**Kick-off: mechanical bathroom scale with a dial**

Hotels and households keep asking our dealers for a scale that works after years in a cupboard, with no battery and no electronics. We will offer a mechanical bathroom scale with a large round dial, read while standing on it. Plan on 50,000 a year.

What it must do:

- Weigh people up to 150 kg in 1 kg steps, with pounds shown as well. The marks must be legible from a standing eye height of about 1.6 m.
- Read within 1 kg, wherever the feet stand.
- Let the user correct zero by at least 5 kg either way, by hand, with the scale on the floor.
- Take 225 kg standing still by mistake, and come back to zero within 1 kg.
- Stay put when someone leans on the far edge of the dial with 100 N.
- Last ten years at four weighings a day.

Where it lives: on hard, level bathroom floors, in damp air, with splashes and wet bare feet. It will not be immersed.

Limits: no more than 330 mm wide and 500 mm long, to suit the dealers' shelves. The standing surface may be no more than 80 mm above the floor. The mass may be no more than 5 kg, so that it can be lifted with one hand.

Looks: a pale body and a bright, mirror-like dial surround.

Cost: 15 euros ex works, packed. If a feature does not help weighing, safety or looks, question it.

We are a mid-sized housewares maker with moulding, machining, welding, press and coating shops, a toolroom and an assembly hall. Regular suppliers cover die casting, glass, extrusions, printing, springs, rubber, heat treatment, plating, cold heading, electronics and standard fasteners.

Please come back with a layout, the main sums, and a plain list of what is met, what is not, and what needs testing.

## Design

**One kilogram in 150**

The full load is 150 × 9.81 = 1,472 N, and the reading may be 1 kg out, which is 0.67%. That small share has to cover springs, levers, friction and foot position together. A person can also balance over one corner, so I size each corner's levers for the whole 1,472 N.

The simplest layout is a spring under each corner. But coil springs scatter by a few per cent in rate. If one is 5% off, a user who moves over it shifts the reading by up to 7.5 kg. So I want one spring, and levers that bring every corner to it at the same ratio.

Two long levers run from the toe corners to a plate at the heel. Each is 290 mm long and loaded 29 mm from its pivot, which gives 10:1. Two short levers start at the heel corners. They are 129 mm long, loaded at 21.5 mm, and hang by links from the long levers 174 mm from their pivots: (129 / 21.5) × (290 / 174) = 10 again. Foot position drops out.

A ratio of 20:1 would need a load arm of 14.5 mm, where a notch 0.1 mm out of place costs 0.7%, the whole allowance. At 29 mm it costs 0.34%, and at the short levers' 21.5 mm 0.47%. The levers lie flat in the pan, which keeps the mat 72 mm above the floor.

The spring then carries 147 N. With 2.5 mm wire, a mean diameter of 19.5 mm and 3.5 active coils, its rate is 81,500 × 2.5⁴ / (8 × 19.5³ × 3.5) = 15.3 N/mm. It sinks about 9.6 mm, and the platform a tenth of that.

**Levers, edges and a cheap pivot**

With 1,472 N at one corner, the long lever bends by 1,472 × 29 × 261 / 290 = 38,400 N·mm at its load notch. There it is 13 mm deep and 2.5 mm thick, so the stress is 546 MPa. Mild steel would fold. I take case-hardening steel 16MnCr5, stood on edge and blanked with all three notches in one hit, so that the tool fixes the ratio. Hangers and links are hardened C45 with ground knife edges. The hangers swing, so the levers' arcs do not bind the platform.

Hardened blocks under the four pivots would cut friction. They would also add four pieces and their fixing, and with the 15 euros in mind I have left them out so far. The levers rock directly on the base pan's rim, which is slotted at the corners, and the notches are greased. I pay for this in accuracy, as the check shows.

**A deck that does not sag, within 5 kg**

A bare 1.2 mm deck between four legs is far too limp. Making it 3 mm thick adds 1.8 mm × 0.11 m² × 7,850 kg/m³, or about 1.5 kg. Instead I spot weld a ribbed tray of 1 mm sheet, 14 mm deep, under the feet. It weighs about 0.6 kg. Its sag under 1,472 N has still to be worked out, and must not bring the tray down onto the long levers, whose backs lie 2.8 mm below it at zero. The scale comes to 4.5 kg; with the thick deck it would be about 5.4 kg and over the limit.

Deck, tray and base are drawn from DC01 and powder coated. Drawing asks for generous radii and sloping walls, and the holes are pierced afterwards. A 2 mm TPE mat with small raised pips gives wet feet a grip.

**From 9 mm to one full turn**

One turn for 150 kg gives the widest marks. On a ring of 63.5 mm radius they are 2.66 mm apart, or 5.7 minutes of arc from 1.6 m. A ring of half that size would halve this, so the dial gets the full nose of the scale.

Driving a pinion straight from the plate would need a pitch diameter of about 3 mm, hardly more than the spindle itself. So a bell crank comes between. Its fingers ride on the plate 10 mm from its pin, and its long arm is 27 mm. The fingers sit nearer the toe pivots than the spring does (234 against 271 mm), so 9.4 mm at the spring is 8.1 mm at the fingers and 22 mm at the rack. That is one turn of a pinion with 14 teeth of module 0.5. Trimming takes out the remaining 0.2 mm.

The long arm is a screw, so the span can be trimmed: one 0.7 mm turn on 27 mm is 2.6%. A light spring pulls the rack with 0.7 N at zero and 0.26 N at full load. It takes out play, and it is all that drives the teeth on loading, so a jump cannot strip them.

Channel, bracket, crank, crank carrier and rack are all stamped from 1 mm galvanised strip. One material and no plating afterwards serve the cost aim.

**Zero, knocks and lifting**

The spring stands on an acetal wheel that screws along an M8 post and pokes out at the heel, under the skirt. Its window in the base stops it after 0.75 mm each way, or 0.75 / 9.6 × 150 = 12 kg. An O-ring in the post brakes it.

An overload ends when the plate lands on the post after 11.5 mm, at about 180 kg. Two springs of 22 N hold platform and levers together, and four stop screws catch the platform after 1 mm of lift.

Leaning on the dial would tip the scale over its toe feet. The weight is 44 N, about 140 mm heelwards of the dial's centre, so 44 × (140 − 40) / (103 + 40) = 31 N is enough. A fifth foot, 50 mm toewards of that centre and 1 mm off the floor, raises this to 44 × 190 / 53 = 158 N.

**The bright dial**

Housing and bezel could be zinc castings, but with the same 2 mm walls those would add about 0.6 kg and break the mass limit. Chrome-plated ABS looks the same. It needs even walls, draft and cored bosses. Face and clear cover are moulded too, in ABS and polycarbonate. Black ink is wiped into the face's sunk ticks, and the figures are pad-printed in the same black: every 10 kg inside the kilogram ring, 7 mm high, and every 20 lb between the rings, 4.5 mm high, with "kg" and "lb" next to the zeros. From 1.6 m that is 15 and 10 minutes of arc. The bezel snaps on over the cover's rim by a 0.5 mm bead with a sloping back, so it strips from its mould and can be prised off.

The face and cover sink with the platform while the needle keeps its height, so the hub cap has 11 mm under the cover at zero and about 10 mm at full load. The needle runs 3.5 mm over the housing's collar, because the platform can lift and tilt on its stop screws.

Tapping screws, rivet, E-clip, O-ring and M4 lock nuts are bought.

**Order of assembly**

Feet go into the base. The readout is built on its channel, swung in with the wheel through its window, and riveted down. Spring, levers, crank and hangers follow from above. The finished top, with mat and housing, is lowered onto the hangers. Stop screws and hold springs go in from below, then face, needle, cap, cover and bezel from above. The span is trimmed with weights before the cap goes on.

**Check against the brief**

- Size: met, 296 × 447 mm against 330 × 500 mm. Standing surface: met, 72.6 mm over the pips against 80 mm.
- Mass: met, 4.5 kg, and about 0.1 kg more with paint, of the 5 kg allowed.
- 150 kg in 1 kg steps, and pounds: met by the marks. The model shows only the sunk ticks, without the print. Legibility is to be tested.
- Within 1 kg: missed at times. The ratio is equal at all corners, but notch friction on the rim can leave a single reading near 150 kg 2 to 3° off, up to about 1.2 kg. This is an estimate, still to be tested. Before release the hardened blocks, with knife edges like the hangers', must go in under the four pivots after all, and weighings near 150 kg must show that they bring the error within 1 kg over every corner, notch tolerance and parallax included; their cost counts against the 15 euros. The model doesn't have them, because their seat has still to be worked out. One corner can press 1,472 × 261 / 290 = 1,325 N onto a pivot. On the floor of a 3.2 mm slot in the 1.2 mm rim that is 345 MPa, and DC01 yields. A seat 10 mm wide brings it down to 110 MPa, but the rim starts to curve about 1 mm beside the pivots and must first be made straight there. The pivot notches must also become 1 mm shallower, to keep the edges in line with the load.
- Zero: met, 12 kg each way where 5 kg is asked. The effort at the wheel is to be tested.
- 225 kg, and back to zero within 1 kg: to be tested. I expect small spots of the tray and base to yield, with a zero shift under 0.1 kg, if the levers hold. Over one corner the long lever sees 546 × 225 / 150 = 819 MPa, so its hardening must first be set for that.
- 100 N on the dial's edge: it doesn't tip, which takes 158 N at the far point and about 109 N in the worst direction, 36° to either side. But from 31 N the scale rocks forward by 1 mm onto its fifth foot, and its heel feet rise by 255 / 90 = 2.8 mm. The buyer has still to say whether that is staying put; if not, the fifth foot's gap must shrink.
- Looks: met, with a pale powder coat and a chromed drum and bezel.
- Ten years, splashes and wet grip: to be tested. There are no seals, only a skirt that laps the base rim by 18 mm.
- 15 euros: not costed. Pieces, blocks, assembly and packing must be priced at 50,000 a year before release.

Weak spots that stay open: until the hardened blocks are in, the pan's rim beds in under the notches. A drop of a few centimetres may shift zero by several kilograms, and a bare drop of 50 cm perhaps beyond the wheel's reach; which drop it must survive is to be agreed with the buyer. The needle's height over the face costs about 0.2 kg of parallax.

One more is a hazard: the cover is not meant to be stood on, but sooner or later a bare foot will land there, and polystyrene would break into sharp splinters. So the cover is polycarbonate, which costs more. Before release, a test with a 150 kg person's step must show that it leaves no sharp pieces, even if it sags onto the needle.

design.py (build123d, millimetres) builds the pieces and their assembly, and ends with product, the parts list, where each made piece names the folder of its shop programs. Its other words: bodies: what moves as one, the first standing still; joins: how the copies of a body hold; joints: a tree, each at 0 in the pose drawn; holds_by: the pair that keeps a setting, or hand, or load; stops: copies that meet at the end of a range; couples: gears, screws, belts and cables; followers: pushed along until they touch; springs: their two ends; order: each copy with the way it comes from, and how far; show: about six seconds of the product at work; carries: the load of its use; yearly: how many are made in a year; spec: the ratings, loads, sizes and flows of such a product; turn: leaves its place by turning; tolerances: datums, sizes and fits that matter, by piece. Part 1 of 2:

FILE: design.py
"""Mechanical bathroom scale: four levers, one spring, and a rack that turns the needle once for 150 kg."""
from math import acos, asin, cos, degrees, pi, radians, sin, sqrt, tan

from build123d import *


# Platform and mat. The dial's axis is x = y = 0, and the heel end lies toward -y.
SKIRT, EDGE_R, SHOULDER_ANGLE, HEEL_BOW, MAT_T = 45, 8, 30, 2000, 2
DECK_PLAN = dict(half=147.5, heel_half=116.5, heel=-327, side_r=1200, corner_r=27, shoulder_r=48, nose_r=116.5)
MAT_PLAN = dict(half=139.5, heel_half=106.5, heel=-315.5, side_r=1000, corner_r=15, shoulder_r=38, nose_r=106)
PIP_R, PIP_H, PIP_PITCH = 1.4, 0.6, 5.8
SHELL, DECK_Z = 1.2, 70  # sheet, and height above the floor
MAT_HOLE_R, WELL_R, WELL_DEPTH, SPINDLE_HOLE = 89, 87, 7, 12  # a well takes the housing's bosses
WELL = (WELL_DEPTH, 30, 6)  # depth, slope and radius

# Dial, with heights from the housing's underside
DIAL_Z, WALL, RIB, DRAFT = DECK_Z + MAT_T, 2, 1.2, 1
DRUM_R, DRUM_DRAFT = 95, 3
COLLAR_R, COLLAR_BORE_R, COLLAR_H = 15.5, 12.5, 3
BEZEL_R, BEZEL_BORE_R, BEZEL_Z, BEZEL_TOP, BEZEL_ROUND = 103, 93, 24.5, 32, 5.4
BEZEL_SEAT = BEZEL_TOP - WALL
LIP_R, LIP_Z, BARB = BEZEL_R - WALL - 0.3, 26.5, 0.5  # the bezel's snap
GATE_Y = LIP_R - 0.6  # a flat on the lip keeps the gate's scar clear of the bezel
FACE_R, FACE_T = 92.6, 1.5
FACE_TOP = WALL + FACE_T
CAPACITY, LB, KG_R, LB_R = 150, 0.4536, 63.5, 85
LONG_TICK, MIDDLE_TICK, SHORT_TICK, LINE_W, TICK_DEPTH = (0.9, 7), (0.6, 5.5), (0.6, 4), 0.4, 0.5
COVER_R, COVER_WALL, COVER_GAP, LUG_W = 90.5, 1.5, 0.8, 9
COVER_RIM_R = 97
KEY_ANGLE, KEY_R, KEY_W = 225, 92.2, 7.6  # keys face and cover to the housing
BOSS_D, BOSS_HOLE, SCREW_HOLE = 6.4, 2.5, 3.6  # for ST2.9 tapping screws
SCREWS = [Vector(65, 0).rotate(Axis.Z, a) for a in (90, 215, 325)]  # uneven, to fit one way only
NEEDLE_GAP = 3.5  # over the collar, more than the stop screws let it rise
NEEDLE_Z, NEEDLE_L, NEEDLE_W, NEEDLE_TIP, NEEDLE_T = DIAL_Z + FACE_TOP + COLLAR_H + NEEDLE_GAP, 80, 3.2, 1.4, 0.5
CAP_R, CAP_WALL, CAP_SKIRT, CAP_DROP = 10.5, 1.4, 3, 4.5
CAP_NOTCH = CAP_DROP + NEEDLE_T + 0.1
CAP_BORE, CAP_GRIP, CAP_RIBS, CAP_RIB_W = 5.3, 4.9, 6, 0.6  # the socket, and the circle inside its crush ribs
NEEDLE_EYE, BUSH_D, BUSH_H, BUSH_NECK, BUSH_FLANGE = 5, 5, 3, 4, (8, 1)

# Lever train, 10:1 at each corner
STOUT, THIN = 1.5, 1  # strip for the pieces that carry load, and for the readout; bent at a radius of one thickness
KNIFE_Z, POST_Y, PLATE_HALF = 38, -296, 24
LONG, LONG_ARM, LINK_ARM, LONG_SPLAY = 290, 29, 174, 21
SHORT, SHORT_SPLAY = 129, 17.5
SHORT_ARM = SHORT * LONG_ARM / LINK_ARM
LEVER_T, LEVER_TOP, LEVER_BELLY, LEVER_TAIL, ROOT_R = 2.5, 9, -13, (-8, -3), 1
LONG_BACK, LONG_BELLY = 14, -6  # deep right up to the spring plate, since its sag adds to the reading
LINK_UP, LINK_DOWN, LINK_SEAT = 10, -15, 0.15
LINK_HALF, LINK_END, LINK_SLOT, LINK_EDGE = 6, 5, 6, 4.4
LONG_TIP, SHORT_TIP, TOE_SOLE, TOE_TOP = LONG + 15, SHORT + 6, LINK_DOWN - 2, LINK_DOWN + 5.5
TENONS, TENON_W, TENON_HEAD = (LONG - 9, LONG + 9), 5, (7, 1)
TENON_SLOT = (TENON_W + 0.2, LEVER_T + 0.2)
LAND, BEVEL = 0.2, 30  # knife edges
HANGER_HALF, HANGER_EAR, HANGER_SLOT, HANGER_TOP, HANGER_DROP, HANGER_FOOT = 6.5, 11, 3, 8, 12, 17
LEG_HALF, LEG_L, LEG_FORK = HANGER_HALF + 0.25 + STOUT, 20, 4
PLATE_Z, CUP_R, CUP_DEPTH = 40.5, 14.5, 2.5

# The stiffener, a ribbed tray under the deck, and the four screws that stop the platform from lifting
TRAY_DEPTH, TRAY_WALL, TRAY_R, TRAY_BRIM = 14, 70, 3, 11
TRAY_Z = DECK_Z - SHELL - TRAY_DEPTH
TRAY_HEEL, TRAY_FRONT, TRAY_HORN, TRAY_OUT, TRAY_IN = -305, -104, -36, 13.5, -20  # out and in: from the line through the legs
CROSS_RIBS, CROSS_RIB_W, CROSS_RIB_SLOPE, CROSS_RIB_END = range(-256, -140, 56), 44, 45, -16
LIFT, STOP_INSET, STOP_HOLE = 1, 32, 10
REBOUND = 1.5  # a hump on each long lever's end meets the stiffener before the rack meets its stop
STOP_D, STOP_HEAD, STOP_SOCKET, STOP_RELIEF, STOP_THREAD = 6, (14, 2.5), (4, 2.5), (3.1, 1.2), 5
NUT_THREAD, NUT_PITCH, NUT_HOLE, NUT_D, NUT_H = 4, 0.7, 5.4, 8, 3  # self-clinching lock nut M4

# Base, zero wheel and springs
FOOT_D, FOOT_H, FOOT_BORE, FOOT_HOLE, FOOT_BARB, FOOT_INSET, FOOT_OUT = 22, 4, 4, 8, 0.7, 16, 3
FLOOR_Z, RIM_Z, BASE_R, BASE_CORNER_R, BASE_HEEL, BASE_APEX = FOOT_H + SHELL, 43, 6, 20, -318, 105
BEAD_W, BEAD_L, BEAD_PITCH, BEAD_Y, POCKET_R, PAD_R, PAD_Y = 16, 190, 84, -165, 12.5, 15, 50
BEAD, PAD = (3.5, 38, 3), (1, 20, 3)  # depth, slope and radius; the pad holds the nose foot just off the floor
RIM_SLOT, RIM_SEAT_Z = LEVER_T + 0.7, KNIFE_Z + sqrt(ROOT_R**2 - SHELL**2 / 4)  # the levers' notches are greased
WHEEL_R, WHEEL_Z, WHEEL_RIM, HUB_R, HUB_H, FLUTES, FLUTE_R = 28, 11.5, 5, 7, 18, 40, 1.5
POST_D, POST_PITCH, POST_TOP, POST_TAIL, POST_COLLAR = 8, 1.25, 31.5, 6, 2  # M8
ZERO_TRIM = 0.75  # the wheel's travel each way, 12 kg
RING_BORE, RING_CORD, RING_Z, GROOVE_D, GROOVE_W, LAND_D, GLAND_D, GLAND_H = 7, 1.5, 14.2, 7.3, 2.2, 9, 9.9, 8.5  # O-ring 7 x 1.5
HOOK_HOLE, HOOK_BAR, RACK_SPAN = 4, 3, 66
HOLD_REACH, RACK_REACH = SHELL + 0.85, THIN + 0.35  # a loop reaches through the sheet and round the bar between two holes
MAIN_SPRING = dict(wire=2.5, outer=22, active_coils=3.5, free_length=30.2, fitted_length=PLATE_Z + CUP_DEPTH - WHEEL_Z - WALL,
                   ends="closed", ground=True)
HOLD_SPRING = dict(wire=1, outer=9, active_coils=18, free_length=34, fitted_length=TRAY_Z - FLOOR_Z + 2 * HOLD_REACH, ends="hooks")
RACK_SPRING = dict(wire=0.3, outer=4, active_coils=85, free_length=33, fitted_length=RACK_SPAN + 2 * RACK_REACH, ends="hooks")

# Readout, lightly sprung, and greased at the crank's fingers and pin, the span screw's rim and the rack's guides
MODULE, TEETH, SHIFT, PRESSURE, BACKLASH = 0.5, 14, 0.3, 20, 0.08
PITCH_R, TOOTH_DEPTH, PINION_Z, PINION_H, PINION_FLANGE = MODULE * TEETH / 2, 2.25 * MODULE, 21, 7, (4.5, 1)
CHANNEL_HALF, CHANNEL_H, CHANNEL_ENDS, RIVET_Y, RIVET_HOLE = 17, 12, (POST_Y - 12, 32), 22, 4.2  # for a 4 mm rivet
BED_Z = FLOOR_Z + THIN
RACK_X, RACK_W, RACK_Z, RACK_TIP, RACK_GAPS = -PITCH_R + (1 - SHIFT) * MODULE, 7, 24, 10, range(-19, 6)
RACK_BACK = 4.5  # behind zero, the rack's turned-down heel meets the zero wheel while its teeth are still in mesh
HEEL_Y, HEEL_X, HEEL_DROP = POST_Y + WHEEL_R + RACK_BACK + THIN, 7, 13
SPAN_X, SPAN_TRIM = 3, 2  # the span screw is the crank's long arm
SPAN_HEAD_R, SPAN_RIM_R, SPAN_SOCKET, SPAN_NECK, SPAN_L = 5, 1, (2.5, 1.5), 3, 25
SPAN_Y = SPAN_HEAD_R - SPAN_RIM_R
CRANK_Y, FINGER, CRANK_ARM, NOSE_R, CRANK_HALF = HEEL_Y + SPAN_RIM_R + pi * PITCH_R, 10, 27, 4, 5
CRANK_X, CRANK_FLOOR, CRANK_FLOOR_HALF = (-11.2, 10.2), -10, 6
CARRIER_X, CARRIER_EYE, CARRIER_TOE = (-12.5, 11.5), 6, 18
CRANK_TILT = degrees(asin(pi * PITCH_R / CRANK_ARM))  # the crank stands square at half load
CRANK_Z = PLATE_Z + STOUT + NOSE_R - FINGER * sin(radians(CRANK_TILT))
ANCHOR_X, ANCHOR_Z, ANCHOR_HOLE, ANCHOR_PITCH = -6, 16, 2, 3.5
TAB_Y, TAB_HALF, TAB_TOP = HEEL_Y + RACK_SPAN, 12, RACK_Z + 4
BRACKET_BACK, BRACKET_NOSE, BRACKET_HALF, BRACKET_H = -36, 7, 13, 23.5
BRACKET_TOE = RIVET_Y + 6
PIN_HOLE, PIVOT_HOLE, TOOL_HOLE, SEAT_D, PLAY, PRESS_FIT = 3, 2, 6, 2.4, 0.1, 0.05
PIN_D, CLIP_GROOVE, CLIP_D, CLIP_T = PIN_HOLE - 0.15, 2.3, 6, 0.6  # E-clip DIN 6799

# Places of the lever train: x runs along each lever from its pivot, and along each rail from its heel leg to its toe leg
SIDES, STANDING = (1, -1), (Align.CENTER, Align.CENTER, Align.MIN)
LONG_AT = [Pos(s * PLATE_HALF, POST_Y, KNIFE_Z) * Rot(Z=-90 - s * LONG_SPLAY) * Pos(X=-LONG) for s in SIDES]
LINKS = [(at * Pos(X=LINK_ARM)).position for at in LONG_AT]
LINK_AT = [Pos(p) * Rot(Z=90 + s * (SHORT_SPLAY - LONG_SPLAY) / 2) for s, p in zip(SIDES, LINKS)]
SHORT_AT = [Pos(p) * Rot(Z=90 + s * SHORT_SPLAY) * Pos(X=-SHORT) for s, p in zip(SIDES, LINKS)]
HANGER_AT = [at * Pos(X=LONG_ARM) for at in LONG_AT] + [at * Pos(X=SHORT_ARM) for at in SHORT_AT]
RAIL_L = (HANGER_AT[0].position - HANGER_AT[2].position).length
RAIL_AT = [Pos(Z=-KNIFE_Z) * Plane((a.position + b.position) / 2, a.position - b.position).location for a, b in zip(HANGER_AT[:2], HANGER_AT[2:])]
STOPS = [(at * Pos(X=s * (RAIL_L / 2 - STOP_INSET))).position for s in SIDES for at in RAIL_AT]
TENON_AT = [Pos(0, -POST_Y, -KNIFE_Z) * at * Pos(X=x) for at in LONG_AT for x in TENONS]
PIVOTS = [at.position + (0, 0, RIM_SEAT_Z - KNIFE_Z - FOOT_H) for at in LONG_AT + SHORT_AT]
FEET = [*[(Pos(X=s * FOOT_OUT) * at * Pos(FOOT_INSET, 0, -KNIFE_Z)).position for s, at in zip(2 * SIDES, LONG_AT + SHORT_AT)], Vector(0, PAD_Y, PAD[0])]
CRANK_AT = Pos(0, CRANK_Y, CRANK_Z) * Rot(X=-CRANK_TILT)


def vee(at, root, edge):
    """The corners of a 90 degree notch with a round root."""
    apex = root + (sqrt(2) - 1) * ROOT_R * (1 if root > edge else -1)
    return [(at - abs(edge - apex), edge, 1.5), (at, apex, ROOT_R), (at + abs(edge - apex), edge, 1.5)]


def mirrored(half):
    """A symmetric outline from its right half."""
    return half + [(-x, *rest) for x, *rest in half[::-1] if x]


def beside(y, out):
    """The point at y that lies so far outside the right rail."""
    return RAIL_AT[0].x_axis.intersect(Plane.XZ.offset(-y)).X + out, y


def lever_outline(arm, far_end):
    """Tail, pivot notch and load notch are alike in both levers."""
    x, z = LEVER_TAIL
    return [(x, LEVER_TOP, 4), (x, z, 1.5), *vee(0, ROOT_R, z)[:2], (sqrt(2) * ROOT_R - LEVER_BELLY, LEVER_BELLY, 5),
            (arm + 12, LEVER_BELLY), *far_end, *vee(arm, 0, LEVER_TOP)[::-1]]


# Outlines of the stampings: (x, y) or (x, y, corner radius)
LEVER_SOLE, LEG_SEAT, LOBE = PLATE_Z + STOUT - KNIFE_Z, KNIFE_Z - HANGER_DROP - TRAY_Z, NOSE_R * sqrt(2)
LONG_HUMP = TRAY_Z - REBOUND - KNIFE_Z
LONG_OUTLINE = lever_outline(LONG_ARM, [(LINK_ARM, LONG_BELLY), (LONG - 45, LONG_BELLY, 10), (LONG - 22, LEVER_SOLE), (LONG_TIP, LEVER_SOLE),
                                        (LONG_TIP, LONG_HUMP, 3), (LONG - 22, LONG_HUMP, 3), (LONG - 26, LONG_BACK, 3),
                                        *vee(LINK_ARM, LINK_UP, LONG_BACK)[::-1], (LONG_ARM + 50, LONG_BACK, 10), (LONG_ARM + 16, LEVER_TOP, 10)])
SHORT_OUTLINE = lever_outline(SHORT_ARM, [*vee(SHORT, LINK_DOWN, TOE_SOLE), (SHORT_TIP, TOE_SOLE, 1.5), (SHORT_TIP, TOE_TOP, 2),
                                          (SHORT - 10, TOE_TOP, 10), (SHORT_ARM + 16, LEVER_TOP, 10)])
HANGER_OUTLINE = mirrored([(HANGER_SLOT / 2, 0), (HANGER_SLOT / 2, -HANGER_FOOT, 1), (HANGER_EAR, -HANGER_FOOT, 2),
                           (HANGER_EAR, -HANGER_DROP, 1), (HANGER_HALF, -HANGER_DROP, 0.2), (HANGER_HALF, HANGER_TOP, 3)])
LINK_OUTLINE = mirrored([(LINK_HALF, LINK_DOWN - LINK_END, 3), (LINK_HALF, LINK_UP + LINK_END, 3)])
LINK_EDGES = (LINK_DOWN - LINK_SEAT, -1), (LINK_UP + LINK_SEAT, 1)
LINK_WINDOW = mirrored([(LINK_SLOT / 2, y, (LINK_SLOT - LINK_EDGE) / 2) for y, _ in LINK_EDGES])
LEG_CHEEK = mirrored([(0.9, LEG_SEAT), (3, LEG_SEAT - LEG_FORK, 1), (LEG_L / 2, LEG_SEAT - LEG_FORK, 3), (LEG_L / 2, 0)])
PLATE_OUTLINE = mirrored([(27, -18, 4), (36, 15, 4), (14, CRANK_Y - POST_Y - 7.5, 2)])
TRAY_MOUTH = mirrored([(*beside(TRAY_HEEL, TRAY_OUT), 12), (*beside(TRAY_HORN, TRAY_OUT), 12),
                       (*beside(TRAY_HORN, TRAY_IN), 12), (*beside(TRAY_FRONT, TRAY_IN), 25)])
WHEEL_WINDOW = mirrored([(WHEEL_R - 6, WHEEL_Z - FOOT_H + z, 1) for z in (-ZERO_TRIM, WHEEL_RIM + ZERO_TRIM)])  # its sill and lintel are the wheel's stops
HOOK_WINDOWS = [[(*tuple((at * Pos(s * y, x)).position)[:2], r) for x, y, r in mirrored([(3, HOOK_BAR / 2, 1), (10, 22, 3)])]
                for at in RAIL_AT for s in SIDES]
CHANNEL_WALL = [(CRANK_Y - 18, 0), (CRANK_Y - 18, CHANNEL_H, 3), (RIVET_Y - 10, CHANNEL_H, 3), (RIVET_Y - 10, 0)]
CHANNEL_FLOOR = mirrored([(CHANNEL_HALF - 3 * THIN, y, 5) for y in CHANNEL_ENDS])
TAB_WINDOW = mirrored([(TAB_HALF + THIN, TAB_Y - 2 * THIN), (TAB_HALF + THIN, TAB_Y + TAB_TOP - FLOOR_Z + THIN, 1)])
CARRIER_CHEEK = [(-CARRIER_EYE, 0), *mirrored([(-CARRIER_EYE, CRANK_Z - BED_Z + CARRIER_EYE, 4)]), (CARRIER_TOE, 8, 4), (CARRIER_TOE, 0)]
CRANK_CHEEK = [(SPAN_Y + CRANK_FLOOR_HALF, CRANK_FLOOR), (SPAN_Y + CRANK_FLOOR_HALF, CRANK_HALF, 8), (CRANK_HALF - FINGER - LOBE, CRANK_HALF, 2),
               (-FINGER - LOBE, 0, 2), (-FINGER, -LOBE, NOSE_R), (-6, FINGER - 6 - LOBE, 1), (SPAN_Y - CRANK_FLOOR_HALF, -5, 1),
               (SPAN_Y - CRANK_FLOOR_HALF, CRANK_FLOOR)]
RACK_GAP = [(RACK_X - depth, s * (pi * MODULE / 4 + (MODULE - depth) * tan(radians(PRESSURE))))
            for depth, s in ((0, -1), (TOOTH_DEPTH, -1), (TOOTH_DEPTH, 1), (0, 1))]
RACK_OUTLINE = [(RACK_X - RACK_W, RACK_TIP, 1), (RACK_X - RACK_W, HEEL_Y + 2 * THIN), (RACK_X, HEEL_Y + 2 * THIN),
                *[(x, y + k * pi * MODULE) for k in RACK_GAPS for x, y in RACK_GAP], (RACK_X, RACK_TIP, 0.8)]
RACK_HEEL = [(RACK_X - RACK_W, THIN), (RACK_X - RACK_W, -HEEL_DROP, 1.5), (HEEL_X, -HEEL_DROP, 1.5), (HEEL_X, -2 * THIN, 1),
             (RACK_X, -2 * THIN, 0.5), (RACK_X, THIN)]
RACK_GUIDE = [(RACK_X - RACK_W / 2 + x, RACK_Z + THIN / 2 - BED_Z + z)
              for x, z in mirrored([(RACK_W / 2 + PLAY, s * (THIN / 2 + 0.15)) for s in SIDES])]
NEEDLE_OUTLINE = mirrored([(NEEDLE_TIP / 2, -NEEDLE_L, 0.5), (NEEDLE_W / 2, -NEEDLE_EYE, 0.5),
                           (NEEDLE_EYE, -NEEDLE_EYE, 2.5), (NEEDLE_EYE, NEEDLE_EYE, 4.5)])

# Holes: (x, y, diameter)
SPAN_ACCESS = (SPAN_X, CRANK_Y + SPAN_Y, TOOL_HOLE)  # a key reaches the span screw from below, at half load
ANVIL_ACCESS = (0, 0, TOOL_HOLE)  # an anvil bears the spindle's tip while needle and cap are pressed on
CHANNEL_HOLES = [(0, POST_Y, POST_TAIL + 0.2), (0, RIVET_Y, RIVET_HOLE), SPAN_ACCESS, ANVIL_ACCESS]
BASE_HOLES = [*CHANNEL_HOLES, *[(p.X, p.Y, FOOT_HOLE) for p in FEET]]
STOP_HOLES = [(p.X, p.Y, STOP_HOLE) for p in STOPS]
DECK_HOLES = [(0, 0, SPINDLE_HOLE), *[(p.X, p.Y, SCREW_HOLE) for p in SCREWS]]
TRAY_HOLES = [*[(p.X, p.Y, NUT_HOLE) for p in STOPS],
              *[(p.X, p.Y, HOOK_HOLE) for p in ((at * Pos(X=s * (HOOK_HOLE + HOOK_BAR) / 2)).position for at in RAIL_AT for s in SIDES)]]

# Pins: where they start along z, and their steps (diameter, length); a riveted head comes first
GROOVE_Z, STOP_Z = RING_Z - GROOVE_W / 2 - BED_Z, FOOT_H + BEAD[0] - LIFT
STOP_TIP = TRAY_Z - STOP_Z + STOP_RELIEF[1] + STOP_THREAD
POST = (-THIN - SHELL - 1, [(8.5, 1), (POST_TAIL, THIN + SHELL), (13, POST_COLLAR), (LAND_D, GROOVE_Z - POST_COLLAR), (GROOVE_D, GROOVE_W),
                            (LAND_D, 1.2), (POST_D - 0.8, 2), (POST_D, POST_TOP - BED_Z - GROOVE_Z - GROOVE_W - 3.2)])
STOP_SCREW = (-STOP_HEAD[1], [STOP_HEAD, (STOP_D, TRAY_Z - STOP_Z), STOP_RELIEF, (NUT_THREAD, STOP_THREAD)])
CRANK_PIN = (-1.9 - PLAY, [(PIN_D, 1.25), (CLIP_GROOVE, CLIP_T + 0.05), (PIN_D, CARRIER_X[1] - CARRIER_X[0] + PLAY), (5.5, 1.2)])
BUSH = (-0.5, [(5, 0.5), (BUSH_NECK, NEEDLE_T), BUSH_FLANGE, (BUSH_D, BUSH_H)])
SPINDLE = (-1.8, [(PIVOT_HOLE - PLAY, 1.8), (SEAT_D, PINION_Z + PINION_H - BED_Z - THIN),
                  (PIN_HOLE - PLAY, NEEDLE_Z + BUSH[0] - PINION_Z - PINION_H), (SEAT_D, NEEDLE_T + BUSH_H - BUSH[0])])

def rounded(corners):
    """A sketch from an outline."""
    with BuildSketch() as sketch:
        with BuildLine():
            Polyline([c[:2] for c in corners], close=True)
        make_face()
        for x, y, r in (c for c in corners if len(c) == 3):
            fillet(sketch.vertices().sort_by_distance((x, y))[0], r)
    return sketch.sketch


def folded(path, t):
    """The section of a strip that is bent along the middle line path."""
    with BuildSketch() as sketch:
        with BuildLine():
            middle = FilletPolyline(path, radius=1.5 * t, mode=Mode.PRIVATE).wire()
            add(middle.offset_2d(t / 2, side=Side.LEFT))
        make_face()
        with BuildLine():
            add(middle.offset_2d(t / 2, side=Side.RIGHT))
        make_face()
    return sketch.sketch


def turned(corners):
    """A body of revolution about z from its outline (r, z)."""
    with BuildPart() as body:
        with BuildSketch(Plane.XZ):
            add(rounded(corners))
        revolve()
    return body.part

def stepped(start, steps, chamfer=0.3):
    """The outline (r, z) of a pin from its steps (diameter, length), chamfered at both ends."""
    corners, z = [], start
    for d, length in steps:
        corners += [(d / 2, z), (d / 2, z + length)]
        z += length
    first, last = corners[0][0], corners[-1][0]
    return [(0, start), (first - chamfer, start), (first, start + chamfer), *corners[1:-1], (last, z - chamfer), (last - chamfer, z), (0, z)]


def plan(half, heel_half, heel, nose_r, side_r, corner_r, shoulder_r):
    """Bowed heel and sides, and straight shoulders that run into a nose round the dial."""
    apex = nose_r / sin(radians(SHOULDER_ANGLE))
    shoulder = (half, apex - half / tan(radians(SHOULDER_ANGLE)))
    with BuildSketch() as sketch:
        with BuildLine():
            RadiusArc(shoulder, (heel_half, heel), side_r)
            Line(shoulder, (0, apex))
            mirror(about=Plane.YZ)
            RadiusArc((heel_half, heel), (-heel_half, heel), HEEL_BOW)
        make_face()
        for y, r in ((heel, corner_r), (shoulder[1], shoulder_r), (apex, nose_r)):
            fillet(sketch.vertices().filter_by_position(Axis.Y, y - 0.1, y + 0.1), r)
        split(bisect_by=Plane.YZ)
        mirror(about=Plane.YZ)
    return sketch.sketch


def pan(outline, height, edge_r, dents, inset):
    """A drawn pan as a full body, closed side down: its outside, or with inset = SHELL its inside."""
    with BuildPart() as body:
        with BuildSketch(Plane.XY.offset(inset)):
            add(outline)
            offset(amount=-inset)
        extrude(amount=height - inset)
        fillet(body.edges().group_by(Axis.Z)[0], edge_r - inset)
        for sketch, depth, slope, r in dents:
            with BuildSketch(Plane.XY.offset(inset)):
                add(sketch)
                offset(amount=inset * tan(radians(slope / 2)))
            extrude(amount=depth, taper=90 - slope, mode=Mode.SUBTRACT)
            mouth, floor = body.edges(Select.LAST).filter_by(Plane.XY).group_by(Axis.Z)
            fillet(mouth, r + SHELL - inset)
            fillet(floor, r + inset)
    return body.part


def platform_form(inset=0):
    with BuildSketch() as well:
        Circle(WELL_R)
    return pan(plan(**DECK_PLAN), SKIRT, EDGE_R, [(well.sketch, *WELL)], inset)


def make_platform():
    with BuildPart() as platform:
        add(platform_form())
        add(platform_form(SHELL), mode=Mode.SUBTRACT)
        for x, y, d in DECK_HOLES:
            with Locations((x, y)):
                Hole(d / 2)
    return platform.part


def make_mat():
    with BuildPart() as pip:
        ConvexPolyhedron([(0, 0, PIP_H), *[at.position for at in PolarLocations(PIP_R, 4)]])
    with BuildPart() as mat:
        with BuildSketch():
            add(plan(**MAT_PLAN))
            Circle(MAT_HOLE_R, mode=Mode.SUBTRACT)
        extrude(amount=MAT_T)
    # The tread is laid on row by row: staggered pips, clear of the edge and of the housing.
    foot, *facets = pip.faces().sort_by(Axis.Z)
    *skin, top = mat.faces().sort_by(Axis.Z)
    step, margin, box = PIP_PITCH / 2, PIP_R + 0.2, top.bounding_box()
    tread = offset(top, -margin) - Pos(Z=MAT_T) * Circle(DRUM_R + margin)
    across = round(box.max.X / PIP_PITCH)
    for row in range(round(box.min.Y / step), round(box.max.Y / step) + 1):
        spots = [(k * PIP_PITCH + row % 2 * step, row * step, MAT_T) for k in range(-across, across + 1)]
        for band in (top & Pos(0, row * step, MAT_T) * Rectangle(2 * box.size.X, step)).faces():
            pips = [Pos(p) for p in spots if tread.is_inside(p) and band.is_inside(p)]
            skin += [Face(band.outer_wire(), [at * foot.wire() for at in pips]), *[at * facet for at in pips for facet in facets]]
    return Solid(Shell(skin))


def base_form(inset=0):
    """The rim stands square to each lever that rocks on it."""
    short, long = (at * Pos(X=-SHELL / 2) for at in (SHORT_AT[0], LONG_AT[0]))
    rim = [(short.y_axis.intersect(Plane.XZ.offset(-BASE_HEEL)), 60), ((short * Pos(Y=-14)).position, BASE_CORNER_R),
           ((long * Pos(Y=16)).position, BASE_CORNER_R), ((long * Pos(Y=-60)).position, 50), (Vector(0, BASE_APEX), 38)]
    with BuildSketch() as beads:
        with Locations((0, BEAD_Y)), GridLocations(BEAD_PITCH, 0, 2, 1):
            SlotOverall(BEAD_L, BEAD_W, rotation=90)
        with Locations(STOPS):  # pockets for the stop screws' heads
            Circle(POCKET_R)
    with BuildSketch() as pad:
        with Locations((0, PAD_Y)):
            Circle(PAD_R)
    return pan(rounded(mirrored([(p.X, p.Y, r) for p, r in rim])), RIM_Z - FOOT_H, BASE_R, [(beads.sketch, *BEAD), (pad.sketch, *PAD)], inset)


def make_base():
    with BuildPart() as base:
        add(base_form())
        add(base_form(SHELL), mode=Mode.SUBTRACT)
        with Locations(PIVOTS):
            Box(RIM_SLOT, 5 * SHELL, RIM_Z, align=STANDING, mode=Mode.SUBTRACT)
        with BuildSketch(Plane.XZ.offset(-BASE_HEEL)):
            add(rounded(WHEEL_WINDOW))
        extrude(amount=2 * SHELL, both=True, mode=Mode.SUBTRACT)
        with BuildSketch():  # each hold spring goes in through a window, and hooks on the bar between two
            add([rounded(window) for window in HOOK_WINDOWS])
        extrude(amount=SHELL, mode=Mode.SUBTRACT)
        for x, y, d in BASE_HOLES + STOP_HOLES:
            with Locations((x, y)):
                Hole(d / 2)
    return base.part


def make_foot():
    """Its hollow stem snaps through the base."""
    r, bore, tip = FOOT_HOLE / 2, FOOT_BORE / 2, SHELL + 3
    return turned([(bore + 0.2, -FOOT_H, 0.5), (FOOT_D / 2 - 0.5, -FOOT_H, 1), (FOOT_D / 2, 0), (r, 0), (r, SHELL),
                   (r + FOOT_BARB, SHELL), (r + FOOT_BARB, SHELL + 0.6), (r - 1, tip), (bore, tip)])


def make_long_lever():
    with BuildPart() as lever:
        with BuildSketch(Plane.XZ):
            add(rounded(LONG_OUTLINE))
            with Locations([(x, LEVER_SOLE - STOUT) for x in TENONS]):  # staked under the spring plate
                Rectangle(TENON_W, STOUT, align=(Align.CENTER, Align.MIN))
                Rectangle(*TENON_HEAD, align=(Align.CENTER, Align.MAX))
        extrude(amount=LEVER_T / 2, both=True)
    return lever.part


def make_short_lever():
    with BuildPart() as lever:
        with BuildSketch(Plane.XZ):
            add(rounded(SHORT_OUTLINE))
        extrude(amount=LEVER_T / 2, both=True)
    return lever.part


def bevels(y, way, width):
    """What is ground off both faces of a flat piece, for a knife edge along x with its metal toward way."""
    run = way * (STOUT - LAND) / 2 / tan(radians(BEVEL))
    with BuildPart() as waste:
        with BuildSketch(Plane.YZ):
            for s in SIDES:
                add(rounded([(y, s * LAND / 2), (y + run, s * STOUT / 2), (y, s * STOUT / 2)]))
        extrude(amount=width / 2, both=True)
    return waste.part


def make_hanger():
    with BuildPart() as hanger:
        with BuildSketch():
            add(rounded(HANGER_OUTLINE))
        extrude(amount=STOUT / 2, both=True)
        add(bevels(0, 1, HANGER_SLOT), mode=Mode.SUBTRACT)
    return hanger.part


def make_link():
    with BuildPart() as link:
        with BuildSketch():
            add(rounded(LINK_OUTLINE))
            add(rounded(LINK_WINDOW), mode=Mode.SUBTRACT)
        extrude(amount=STOUT / 2, both=True)
        add([bevels(y, way, LINK_EDGE) for y, way in LINK_EDGES], mode=Mode.SUBTRACT)
    return link.part


def make_leg():
    x = LEG_HALF - STOUT / 2
    with BuildPart() as leg:
        with BuildSketch(Plane.YZ):
            add(folded([(-x, 2 * LEG_SEAT), (-x, -STOUT / 2), (x, -STOUT / 2), (x, 2 * LEG_SEAT)], STOUT))
        extrude(amount=LEG_L / 2, both=True)
        with BuildSketch(Plane.XZ):
            add(rounded(LEG_CHEEK))
        extrude(amount=LEG_HALF, both=True, mode=Mode.INTERSECT)
    return leg.part


def stiffener_form(inset=0):
    """All that lies over the stiffener's lower face, or with inset = THIN over its upper face."""
    depth = TRAY_DEPTH - THIN
    with BuildPart() as body:
        with BuildSketch(Plane.XY.offset(depth + inset)):
            add(rounded(TRAY_MOUTH))
            offset(amount=-inset * tan(radians(TRAY_WALL / 2)))
        extrude(amount=-depth, taper=90 - TRAY_WALL)
        with Locations((0, 0, depth + inset)):
            Box(-2 * TRAY_HEEL, -3 * TRAY_HEEL, TRAY_DEPTH, align=STANDING)
        with BuildSketch(Plane.XY.offset(inset)):
            for y in CROSS_RIBS:
                with Locations((0, y)):
                    SlotOverall(2 * round(beside(y, CROSS_RIB_END)[0]), CROSS_RIB_W)
            offset(amount=inset * tan(radians(CROSS_RIB_SLOPE / 2)))
        extrude(amount=depth, taper=90 - CROSS_RIB_SLOPE, mode=Mode.SUBTRACT)
        floor, top, _ = body.edges().filter_by(Plane.XY).group_by(Axis.Z)
        fillet(top.sort_by(lambda edge: edge.length)[:-4], TRAY_R + inset)
        fillet(floor, TRAY_R + THIN - inset)
    return body.part


def make_stiffener():
    """Spot welded to the deck along its brim and on its ribs. Two horns reach past the dial's well to the toe legs."""
    with BuildPart() as stiffener:
        with BuildSketch():
            add(rounded(TRAY_MOUTH))
            offset(amount=TRAY_BRIM)
            add(offset(plan(**DECK_PLAN), -EDGE_R, mode=Mode.PRIVATE), mode=Mode.INTERSECT)
        extrude(amount=2 * TRAY_DEPTH)
        add(stiffener_form(), mode=Mode.INTERSECT)
        add(stiffener_form(THIN), mode=Mode.SUBTRACT)
        for x, y, d in TRAY_HOLES:
            with Locations((x, y)):
                Hole(d / 2)
    return stiffener.part


def socket_screw(corners, key, depth):
    """A turned outline with a hexagon socket in its lower end."""
    with BuildPart() as screw:
        add(turned(corners))
        with BuildSketch(Plane.XY.offset(corners[0][1])):
            RegularPolygon(key / 2, 6, major_radius=False)
        extrude(amount=depth, mode=Mode.SUBTRACT)
    return screw.part


def make_stop_screw():
    """Its shoulder seats on the stiffener. It hangs free in the base, and its head meets the floor only when the platform lifts."""
    return socket_screw(stepped(*STOP_SCREW), *STOP_SOCKET)


def cup(lift, to=-10):
    """All that lies between z = to and the spring plate's lower face (lift 0) or upper face (lift STOUT). The cup's side slopes 45 degrees."""
    foot, top, edge = CUP_R + lift * tan(radians(45 / 2)), CUP_DEPTH + lift, 70
    return turned([(0, to), (edge, to), (edge, lift), (foot, lift, 2 * STOUT - lift), (foot - CUP_DEPTH, top, STOUT + lift), (0, top)])


def make_spring_plate():
    with BuildPart() as plate:
        with BuildSketch():
            add(rounded(PLATE_OUTLINE))
            with Locations(TENON_AT):
                Rectangle(*TENON_SLOT, mode=Mode.SUBTRACT)
        extrude(amount=2 * CUP_DEPTH)
        add(cup(STOUT), mode=Mode.INTERSECT)
        add(cup(0), mode=Mode.SUBTRACT)
    return plate.part


def make_spring(wire, outer, fitted_length, ends, **_):
    r = (outer - wire) / 2
    loop = 1.5 * r if ends == "hooks" else 0
    with BuildPart() as spring:
        with BuildSketch(Plane.XY.offset(loop)):
            Circle(outer / 2)
            Circle(outer / 2 - wire, mode=Mode.SUBTRACT)
        extrude(amount=fitted_length - 2 * loop)
        if loop:
            with Locations([Pos(Z=z) * Rot(X=90) for z in (r, fitted_length - r)]):
                Torus(r, wire / 2)
            Cylinder(outer, fitted_length, align=STANDING, mode=Mode.INTERSECT)
    return spring.part


def make_post():
    """Riveted through channel and base. An O-ring in its groove brakes the zero wheel, and an overload lands the spring plate on its tip."""
    return turned(stepped(*POST))


def make_zero_wheel():
    """A fluted nut whose rim stands out of the base's heel end. A low ring centres the main spring's end coil, so that the live coils touch nothing."""
    ring = MAIN_SPRING["outer"] / 2 + 0.2
    with BuildPart() as wheel:
        add(turned([(GLAND_D / 2 + 0.5, 0), (WHEEL_R, 0), (WHEEL_R - 0.1, WHEEL_RIM, 0.5), (WHEEL_R - 2.5, WHEEL_RIM), (WHEEL_R - 3, WALL, 0.5),
                    (ring + RIB, WALL, 0.3), (ring + RIB - 0.1, 2 * WALL), (ring + 0.3, 2 * WALL), (ring, WALL),
                    (HUB_R, WALL, 0.5), (HUB_R - 0.1, GLAND_H + 1), (HUB_R - 0.8, HUB_H, 0.5), (POST_D / 2, HUB_H), (POST_D / 2, GLAND_H),
                    (GLAND_D / 2 - 0.05, GLAND_H), (GLAND_D / 2 + 0.02, 0.8)]))
        with BuildSketch(Plane.XY.offset(WHEEL_RIM)):
            with PolarLocations(WHEEL_R + FLUTE_R / 2, FLUTES, 180 / FLUTES):
                Circle(FLUTE_R)
        extrude(amount=-WHEEL_RIM, taper=DRAFT, mode=Mode.SUBTRACT)
    return wheel.part


def make_channel():
    """It bridges the base from end to end. A tab, raised from its floor, guides the rack and anchors the rack spring."""
    x = CHANNEL_HALF - THIN / 2
    with BuildPart() as channel:
        with BuildSketch(Plane.XZ):
            add(folded([(-x, RACK_Z), (-x, THIN / 2), (x, THIN / 2), (x, RACK_Z)], THIN))
        extrude(amount=POST_Y, both=True)
        with BuildSketch(Plane.YZ):
            add(rounded(CHANNEL_WALL))
        extrude(amount=CHANNEL_HALF, both=True, mode=Mode.INTERSECT)
        extrude(rounded(CHANNEL_FLOOR), THIN, dir=(0, 0, 1))
        extrude(rounded(TAB_WINDOW), THIN, both=True, mode=Mode.SUBTRACT)
        with BuildSketch(Plane.YZ):
            add(folded([(TAB_Y - 2 * THIN, THIN / 2), (TAB_Y + THIN / 2, THIN / 2), (TAB_Y + THIN / 2, TAB_TOP - FLOOR_Z)], THIN))
        extrude(amount=TAB_HALF, both=True)
        with BuildSketch(Plane.XZ.offset(-TAB_Y)):
            with Locations((0, THIN)):
                add(rounded(RACK_GUIDE))
            with Locations((ANCHOR_X, ANCHOR_Z - FLOOR_Z)), GridLocations(ANCHOR_PITCH, 0, 2, 1):
                Circle(ANCHOR_HOLE / 2)
        extrude(amount=THIN, both=True, mode=Mode.SUBTRACT)
        for x, y, d in CHANNEL_HOLES:
            with Locations((x, y)):
                Hole(d / 2)
    return channel.part


def make_bracket():
    """Both bearings of the spindle, and the guide that keeps the rack in mesh. Its foot reaches under the channel's rivet."""
    back, top = BRACKET_BACK + THIN / 2, BRACKET_H - THIN / 2
    with BuildPart() as bracket:
        with BuildSketch(Plane.YZ):
            add(folded([(BRACKET_TOE, THIN / 2), (back, THIN / 2), (back, top), (BRACKET_NOSE, top)], THIN))
        extrude(amount=BRACKET_HALF, both=True)
        with BuildSketch(Plane.XZ):
            add(rounded(RACK_GUIDE))
        extrude(amount=BRACKET_BACK, both=True, mode=Mode.SUBTRACT)
        Hole(PIVOT_HOLE / 2)
        with Locations((0, 0, BRACKET_H)):
            Hole(PIN_HOLE / 2, THIN)
        with Locations((0, RIVET_Y)):
            Hole(RIVET_HOLE / 2)
    return bracket.part


def make_crank_carrier():
    left, right = CARRIER_X[0] + THIN / 2, CARRIER_X[1] - THIN / 2
    with BuildPart() as carrier:
        with BuildSketch(Plane.XZ):
            add(folded([(left, 2 * CRANK_Z), (left, THIN / 2), (right, THIN / 2), (right, 2 * CRANK_Z)], THIN))
        extrude(amount=CRANK_ARM, both=True)
        with BuildSketch(Plane.YZ):
            add(rounded(CARRIER_CHEEK))
        extrude(amount=CHANNEL_HALF, both=True, mode=Mode.INTERSECT)
        with Locations(Pos(Z=CRANK_Z - BED_Z) * Rot(Y=90)):
            Hole(PIN_HOLE / 2)
        with Locations((SPAN_X, SPAN_Y)):
            Hole(TOOL_HOLE / 2)
    return carrier.part

def make_crank():
    """Its fingers and the span screw's rim both move as the sine of its turn, so the ticks are even."""
    left, right, floor = CRANK_X[0] + THIN / 2, CRANK_X[1] - THIN / 2, CRANK_FLOOR + THIN / 2
    with BuildPart() as crank:
        with BuildSketch(Plane.XZ):
            add(folded([(left, FINGER), (left, floor), (right, floor), (right, FINGER)], THIN))
        extrude(amount=CRANK_ARM, both=True)
        with BuildSketch(Plane.YZ):
            add(rounded(CRANK_CHEEK))
            Circle(PIN_HOLE / 2, mode=Mode.SUBTRACT)
        extrude(amount=CHANNEL_HALF, both=True, mode=Mode.INTERSECT)
        with Locations((SPAN_X, SPAN_Y)):
            Hole(NUT_HOLE / 2)
    return crank.part

def make_span_screw():
    """The rack's heel bears on its round rim. A turn changes the span by 2.6%, and the lock nut keeps the setting."""
    r, rim = NUT_THREAD / 2, SPAN_RIM_R
    return socket_screw([(0, -rim), (SPAN_HEAD_R, -rim, 0.99 * rim), (SPAN_HEAD_R, rim, 0.99 * rim), (r - 0.2, rim), (r - 0.2, SPAN_NECK),
                         (r, SPAN_NECK), (r, SPAN_L - 0.3), (r - 0.3, SPAN_L), (0, SPAN_L)], *SPAN_SOCKET)


def make_crank_pin():
    return turned(stepped(*CRANK_PIN))


def make_rack():
    with BuildPart() as rack:
        with BuildSketch(Plane.YZ):
            add(folded([(HEEL_Y + 2 * THIN, THIN / 2), (HEEL_Y - THIN / 2, THIN / 2), (HEEL_Y - THIN / 2, -RACK_Z)], THIN))
        extrude(amount=CHANNEL_HALF, both=True)
        with BuildSketch(Plane.XZ):
            add(rounded(RACK_HEEL))
            with Locations((ANCHOR_X, ANCHOR_Z - RACK_Z)), GridLocations(ANCHOR_PITCH, 0, 2, 1):
                Circle(ANCHOR_HOLE / 2, mode=Mode.SUBTRACT)
        extrude(amount=-POST_Y, mode=Mode.INTERSECT)
        with BuildSketch():
            add(rounded(RACK_OUTLINE))
        extrude(amount=THIN)
    return rack.part


def make_pinion():
    base_r, tip_r = PITCH_R * cos(radians(PRESSURE)), PITCH_R + (1 + SHIFT) * MODULE
    thickness = MODULE * (pi / 2 + 2 * SHIFT * tan(radians(PRESSURE))) - BACKLASH

    def involute(r):
        return tan(acos(base_r / r)) - acos(base_r / r)

    flank = [Vector(r, 0).rotate(Axis.Z, degrees(thickness / 2 / PITCH_R + involute(PITCH_R) - involute(r))) for r in (base_r, PITCH_R + 0.1, tip_r)]
    with BuildSketch() as tooth:
        with BuildLine():
            Line((0, 0), flank[0])
            ThreePointArc(flank)
            Line(flank[-1], (flank[-1].X, 0))
            mirror(about=Plane.XZ)
        make_face()
    with BuildPart() as pinion:
        with BuildSketch():
            Circle(tip_r - TOOTH_DEPTH)
            with PolarLocations(0, TEETH):
                add(tooth.sketch)
        extrude(amount=PINION_H)
        Cylinder(*PINION_FLANGE, align=STANDING)  # a flange, to gate on
        Hole((SEAT_D - PRESS_FIT) / 2)
    return pinion.part


def make_spindle():
    """Knurled on both seats, for the pinion and for the needle's bush."""
    return turned(stepped(*SPINDLE))


def make_housing():
    """A drum whose mirror wall shows the mat. Its collar stands up through the face."""
    flare, collar, boss = LIP_Z * tan(radians(DRUM_DRAFT)), FACE_TOP + COLLAR_H, MAT_T + WELL_DEPTH
    with BuildPart() as housing:
        add(turned([(COLLAR_BORE_R, 0), (DRUM_R, 0, 2), (DRUM_R + flare, LIP_Z, 0.5), (LIP_R, LIP_Z), (LIP_R - 0.1, LIP_Z + WALL, 1.4),
                    (DRUM_R + flare - WALL, LIP_Z + WALL, 0.5), (DRUM_R - WALL, WALL, 0.4),
                    (COLLAR_R, WALL, 0.2), (COLLAR_R - 0.1, collar, 1.6), (COLLAR_BORE_R + 0.2, collar, 1)]))
        split(bisect_by=Plane.XZ.offset(-GATE_Y))
        with BuildSketch(Plane.XY.offset(WALL)):
            with PolarLocations(KEY_R, 1, KEY_ANGLE):
                Rectangle(WALL, KEY_W, align=(Align.MIN, Align.CENTER))
        extrude(amount=2 * WALL, taper=DRAFT)
        with BuildSketch():
            with Locations(SCREWS):
                Circle(BOSS_D / 2)
        extrude(amount=-boss, taper=DRAFT)
        with BuildSketch(Plane.XY.offset(-boss)):
            with Locations(SCREWS):
                Circle(BOSS_HOLE / 2)
        extrude(amount=boss + 0.5, taper=0.6, mode=Mode.SUBTRACT)
    return housing.part


def make_dial_face():
    """Kilograms inside and steps of two pounds outside, clockwise from the mark nearest the feet."""
    ticks = [(KG_R, kg, SHORT_TICK if kg % 5 else MIDDLE_TICK if kg % 10 else LONG_TICK) for kg in range(CAPACITY)]
    ticks += [(LB_R, lb * LB, SHORT_TICK if lb % 10 else LONG_TICK) for lb in range(0, int(CAPACITY / LB), 2)]
    with BuildPart() as face:
        with BuildSketch():
            Circle(FACE_R)
            with PolarLocations(KEY_R - 0.3, 1, KEY_ANGLE):
                Rectangle(WALL, KEY_W + 0.2, align=(Align.MIN, Align.CENTER), mode=Mode.SUBTRACT)
        extrude(amount=FACE_T)
        Hole(COLLAR_R + 0.2)
        with BuildSketch(Plane.XY.offset(FACE_T)):
            for r in (LB_R, KG_R):
                Circle(r + LINE_W / 2)
                Circle(r - LINE_W / 2, mode=Mode.SUBTRACT)
            for size in (LONG_TICK, MIDDLE_TICK, SHORT_TICK):
                with Locations([Rot(Z=-360 * kg / CAPACITY) * Pos(Y=-r) for r, kg, tick in ticks if tick == size]):
                    Rectangle(*size, align=(Align.CENTER, Align.MIN))
        extrude(amount=-TICK_DEPTH, mode=Mode.SUBTRACT)
    return face.part


def make_cover():
    """Its rim lies between housing and bezel; its deep wall has four ribs, and four lugs of two ribs each."""
    low, seat, outside, window = FACE_TOP + 0.5, LIP_Z + WALL, COVER_R + COVER_WALL, BEZEL_BORE_R - COVER_GAP
    with BuildPart() as cover:
        add(turned([(COVER_R + 0.25, low), (outside - 0.25, low), (outside, seat, 0.5), (COVER_RIM_R, seat), (COVER_RIM_R - 0.1, BEZEL_SEAT),
                    (window, BEZEL_SEAT), (window - 0.1, BEZEL_TOP, 1), (0, BEZEL_TOP), (0, BEZEL_SEAT), (COVER_R, BEZEL_SEAT, 0.5)]))
        with BuildSketch(Plane.XY.offset(seat)):
            with PolarLocations(DRUM_R - WALL + 0.2, 4):
                Rectangle(WALL, RIB, align=(Align.MAX, Align.CENTER))
            with PolarLocations(DRUM_R - WALL + 0.1, 4, KEY_ANGLE), GridLocations(0, LUG_W, 1, 2):
                Rectangle(WALL, RIB, align=(Align.MAX, Align.CENTER))
        extrude(amount=low + 0.5 - seat, taper=0.6)
    return cover.part


def make_bezel():
    """Its bead snaps under the housing's lip. The bead's back slopes 45 degrees: it strips off the core, draws the cover home, and can be prised off."""
    inside = BEZEL_R - WALL
    return turned([(BEZEL_R, BEZEL_Z), (BEZEL_R - 0.1, BEZEL_TOP, BEZEL_ROUND), (BEZEL_BORE_R, BEZEL_TOP, 0.8), (BEZEL_BORE_R, BEZEL_SEAT),
                   (inside - 0.1, BEZEL_SEAT, 3), (inside, LIP_Z + inside - LIP_R),
                   (LIP_R - BARB, LIP_Z - BARB), (LIP_R - BARB, LIP_Z - BARB - 0.3), (inside - 0.1, BEZEL_Z)])


def make_needle():
    with BuildPart() as needle:
        with BuildSketch():
            add(rounded(NEEDLE_OUTLINE))
        extrude(amount=NEEDLE_T)
        Hole((BUSH_NECK + PLAY) / 2)
    return needle.part


def make_needle_bush():
    """Plastic, so that a light push seats it on the spindle's knurl."""
    with BuildPart() as bush:
        add(turned(stepped(*BUSH)))
        Hole((SEAT_D - PRESS_FIT) / 2)
    return bush.part


def make_hub_cap():
    """A hollow dome; crush ribs in its socket grip the needle's bush."""
    top, seat, bore = CAP_SKIRT + CAP_R - CAP_WALL, CAP_DROP + NEEDLE_T + BUSH_FLANGE[1], CAP_BORE / 2
    with BuildPart() as cap:
        with BuildSketch(Plane.XZ):
            for r, mode in ((CAP_R, Mode.ADD), (CAP_R - CAP_WALL, Mode.SUBTRACT)):
                with BuildLine():
                    Polyline((0, CAP_SKIRT + r), (0, 0), (r, 0), (r, CAP_SKIRT))
                    CenterArc((0, CAP_SKIRT), r, 0, 90)
                make_face(mode=mode)
            add(rounded([(bore + 0.3, seat), (bore + RIB, seat), (bore + RIB + 0.1, top),
                         (bore - 0.1, top), (bore, seat + BUSH_H), (bore, seat + 0.3)]))
        revolve()
        with BuildSketch(Plane.XY.offset(top)):
            with PolarLocations(bore, CAP_RIBS):
                RegularPolygon(CAP_RIB_W / 2, 4)
            Circle(CAP_GRIP / 2, mode=Mode.SUBTRACT)
        extrude(amount=seat + 0.5 - top)
        with BuildSketch():  # the needle leaves through this notch, which keys it
            with Locations((0, -CAP_R)):
                Rectangle(NEEDLE_W + 0.6, 7)
        extrude(amount=CAP_NOTCH, taper=3, mode=Mode.SUBTRACT)
    return cap.part


if __name__ == "__main__":
    foot, long_lever, short_lever, link, hanger = make_foot(), make_long_lever(), make_short_lever(), make_link(), make_hanger()
    leg, stop_screw, hold_spring = make_leg(), make_stop_screw(), make_spring(**HOLD_SPRING)
    screw = turned([(0, -9.5), (0.3, -9.5), (1.45, -7.2), (1.45, 0), (2.75, 0), (2.75, 2.4, 1.2), (0, 2.4)])
    rivet = turned([(0, -5.6), (2, -5), (3.5, -3.2), (2, -3.2), (2, 0), (3.5, 0), (2, 1.8), (0, 2.4)])
    nut = turned(stepped(0, [(NUT_HOLE, THIN), (NUT_D, NUT_H)], 0.1)) - Cylinder(NUT_THREAD / 2, 4 * NUT_H)
    clip = extrude(Circle(CLIP_D / 2) - Circle(CLIP_GROOVE / 2) - Pos(X=CLIP_D / 2) * Rectangle(CLIP_D, 0.9 * CLIP_GROOVE), CLIP_T)
    upright = Plane.YZ.location
    assembly = Compound(children=[
        Pos(Z=FOOT_H) * make_base(),  # Base-1
        *[Pos(Z=FOOT_H) * Pos(p) * foot for p in FEET],  # Foot
        Pos(Z=FLOOR_Z) * make_channel(),  # Channel-1
        Pos(0, RIVET_Y, BED_Z + THIN) * rivet,  # Channel rivet-1
        Pos(Z=BED_Z) * make_bracket(),  # Bracket-1
        Pos(0, POST_Y, BED_Z) * make_post(),  # Post-1
        Pos(0, POST_Y, RING_Z) * Torus((RING_BORE + RING_CORD) / 2, RING_CORD / 2),  # Drag ring-1
        Pos(0, POST_Y, WHEEL_Z) * make_zero_wheel(),  # Zero wheel-1
        Pos(0, POST_Y, WHEEL_Z + WALL) * make_spring(**MAIN_SPRING),  # Main spring-1
        Pos(0, POST_Y, PLATE_Z) * make_spring_plate(),  # Spring plate-1
        *[at * long_lever for at in LONG_AT],  # Long lever
        *[at * short_lever for at in SHORT_AT],  # Short lever
        *[at * upright * link for at in LINK_AT],  # Link
        *[at * upright * hanger for at in HANGER_AT],  # Hanger
        CRANK_AT * make_crank(),  # Crank-1
        CRANK_AT * Pos(SPAN_X, SPAN_Y, -CRANK_ARM) * make_span_screw(),  # Span screw-1
        Pos(CARRIER_X[0] - PLAY - CLIP_T, CRANK_Y, CRANK_Z) * upright * Rot(Z=-90) * clip,  # Pin clip-1
        Pos(CARRIER_X[0], CRANK_Y, CRANK_Z) * upright * make_crank_pin(),  # Crank pin-1
        Pos(0, CRANK_Y, BED_Z) * make_crank_carrier(),  # Crank carrier-1
        Pos(Z=RACK_Z) * make_rack(),  # Rack-1
        Pos(ANCHOR_X, TAB_Y + RACK_REACH, ANCHOR_Z) * Rot(X=90) * make_spring(**RACK_SPRING),  # Rack spring-1
        Pos(Z=PINION_Z) * make_pinion(),  # Pinion-1
        Pos(Z=BED_Z + THIN) * make_spindle(),  # Spindle-1
        Pos(Z=DECK_Z) * Rot(Y=180) * make_platform(),  # Platform-1
        Pos(Z=TRAY_Z) * make_stiffener(),  # Stiffener-1
        *[Pos(Z=TRAY_Z - KNIFE_Z) * at * leg for at in HANGER_AT],  # Leg
        *[Pos(Z=TRAY_Z) * Pos(p) * nut for p in STOPS],  # Lock nut
        CRANK_AT * Pos(SPAN_X, SPAN_Y, CRANK_FLOOR) * nut,  # Lock nut-5
        *[Pos(Z=STOP_Z) * Pos(p) * stop_screw for p in STOPS],  # Stop screw
        *[Pos(Z=FLOOR_Z - HOLD_REACH) * at * hold_spring for at in RAIL_AT],  # Hold spring
        Pos(Z=DECK_Z) * make_mat(),  # Mat-1
        Pos(Z=DIAL_Z) * make_housing(),  # Housing-1
        *[Pos(Z=DECK_Z - WELL_DEPTH - SHELL) * Pos(p) * Rot(X=180) * screw for p in SCREWS],  # Housing screw
        Pos(Z=DIAL_Z + WALL) * make_dial_face(),  # Dial face-1
        Pos(Z=NEEDLE_Z) * make_needle(),  # Needle-1
        Pos(Z=NEEDLE_Z) * make_needle_bush(),  # Needle bush-1
        Pos(Z=NEEDLE_Z - CAP_DROP) * make_hub_cap(),  # Hub cap-1
        Pos(Z=DIAL_Z) * make_cover(),  # Cover-1
        Pos(Z=DIAL_Z) * make_bezel(),  # Bezel-1
    ])


def made(name, material, finish, **more):
    return {name: {"folder": name.lower().replace(" ", "_"), "material": material, "finish": finish, **more}}


def thread(male, d, pitch, start, end):
    return [{"male": male, "d": d, "pitch": pitch, "from": [0, 0, start], "to": [0, 0, end]}]


def copies(name, count):
    return [f"{name}-{k + 1}" for k in range(count)]


# The long levers' rise against the stiffener, their dip on the overload stop, and their dip at full load
RISE = degrees(asin(REBOUND / (HANGER_AT[0].position.Y - POST_Y)))
SINK = degrees(asin((PLATE_Z + CUP_DEPTH - POST_TOP) / (LONG_AT[0].position.Y - POST_Y + POST_D / 2)))
FULL = degrees(asin(2 * pi * PITCH_R * FINGER / CRANK_ARM / (LONG_AT[0].position.Y - CRANK_Y + FINGER * cos(radians(CRANK_TILT)))))
ZERO_RANGE = [s * 360 * ZERO_TRIM / POST_PITCH for s in (-1, 1)]
UP, DOWN = [0, 0, 1], [0, 0, -1]
product = {
    "name": "Mechanical bathroom scale",
    "yearly": 50000,
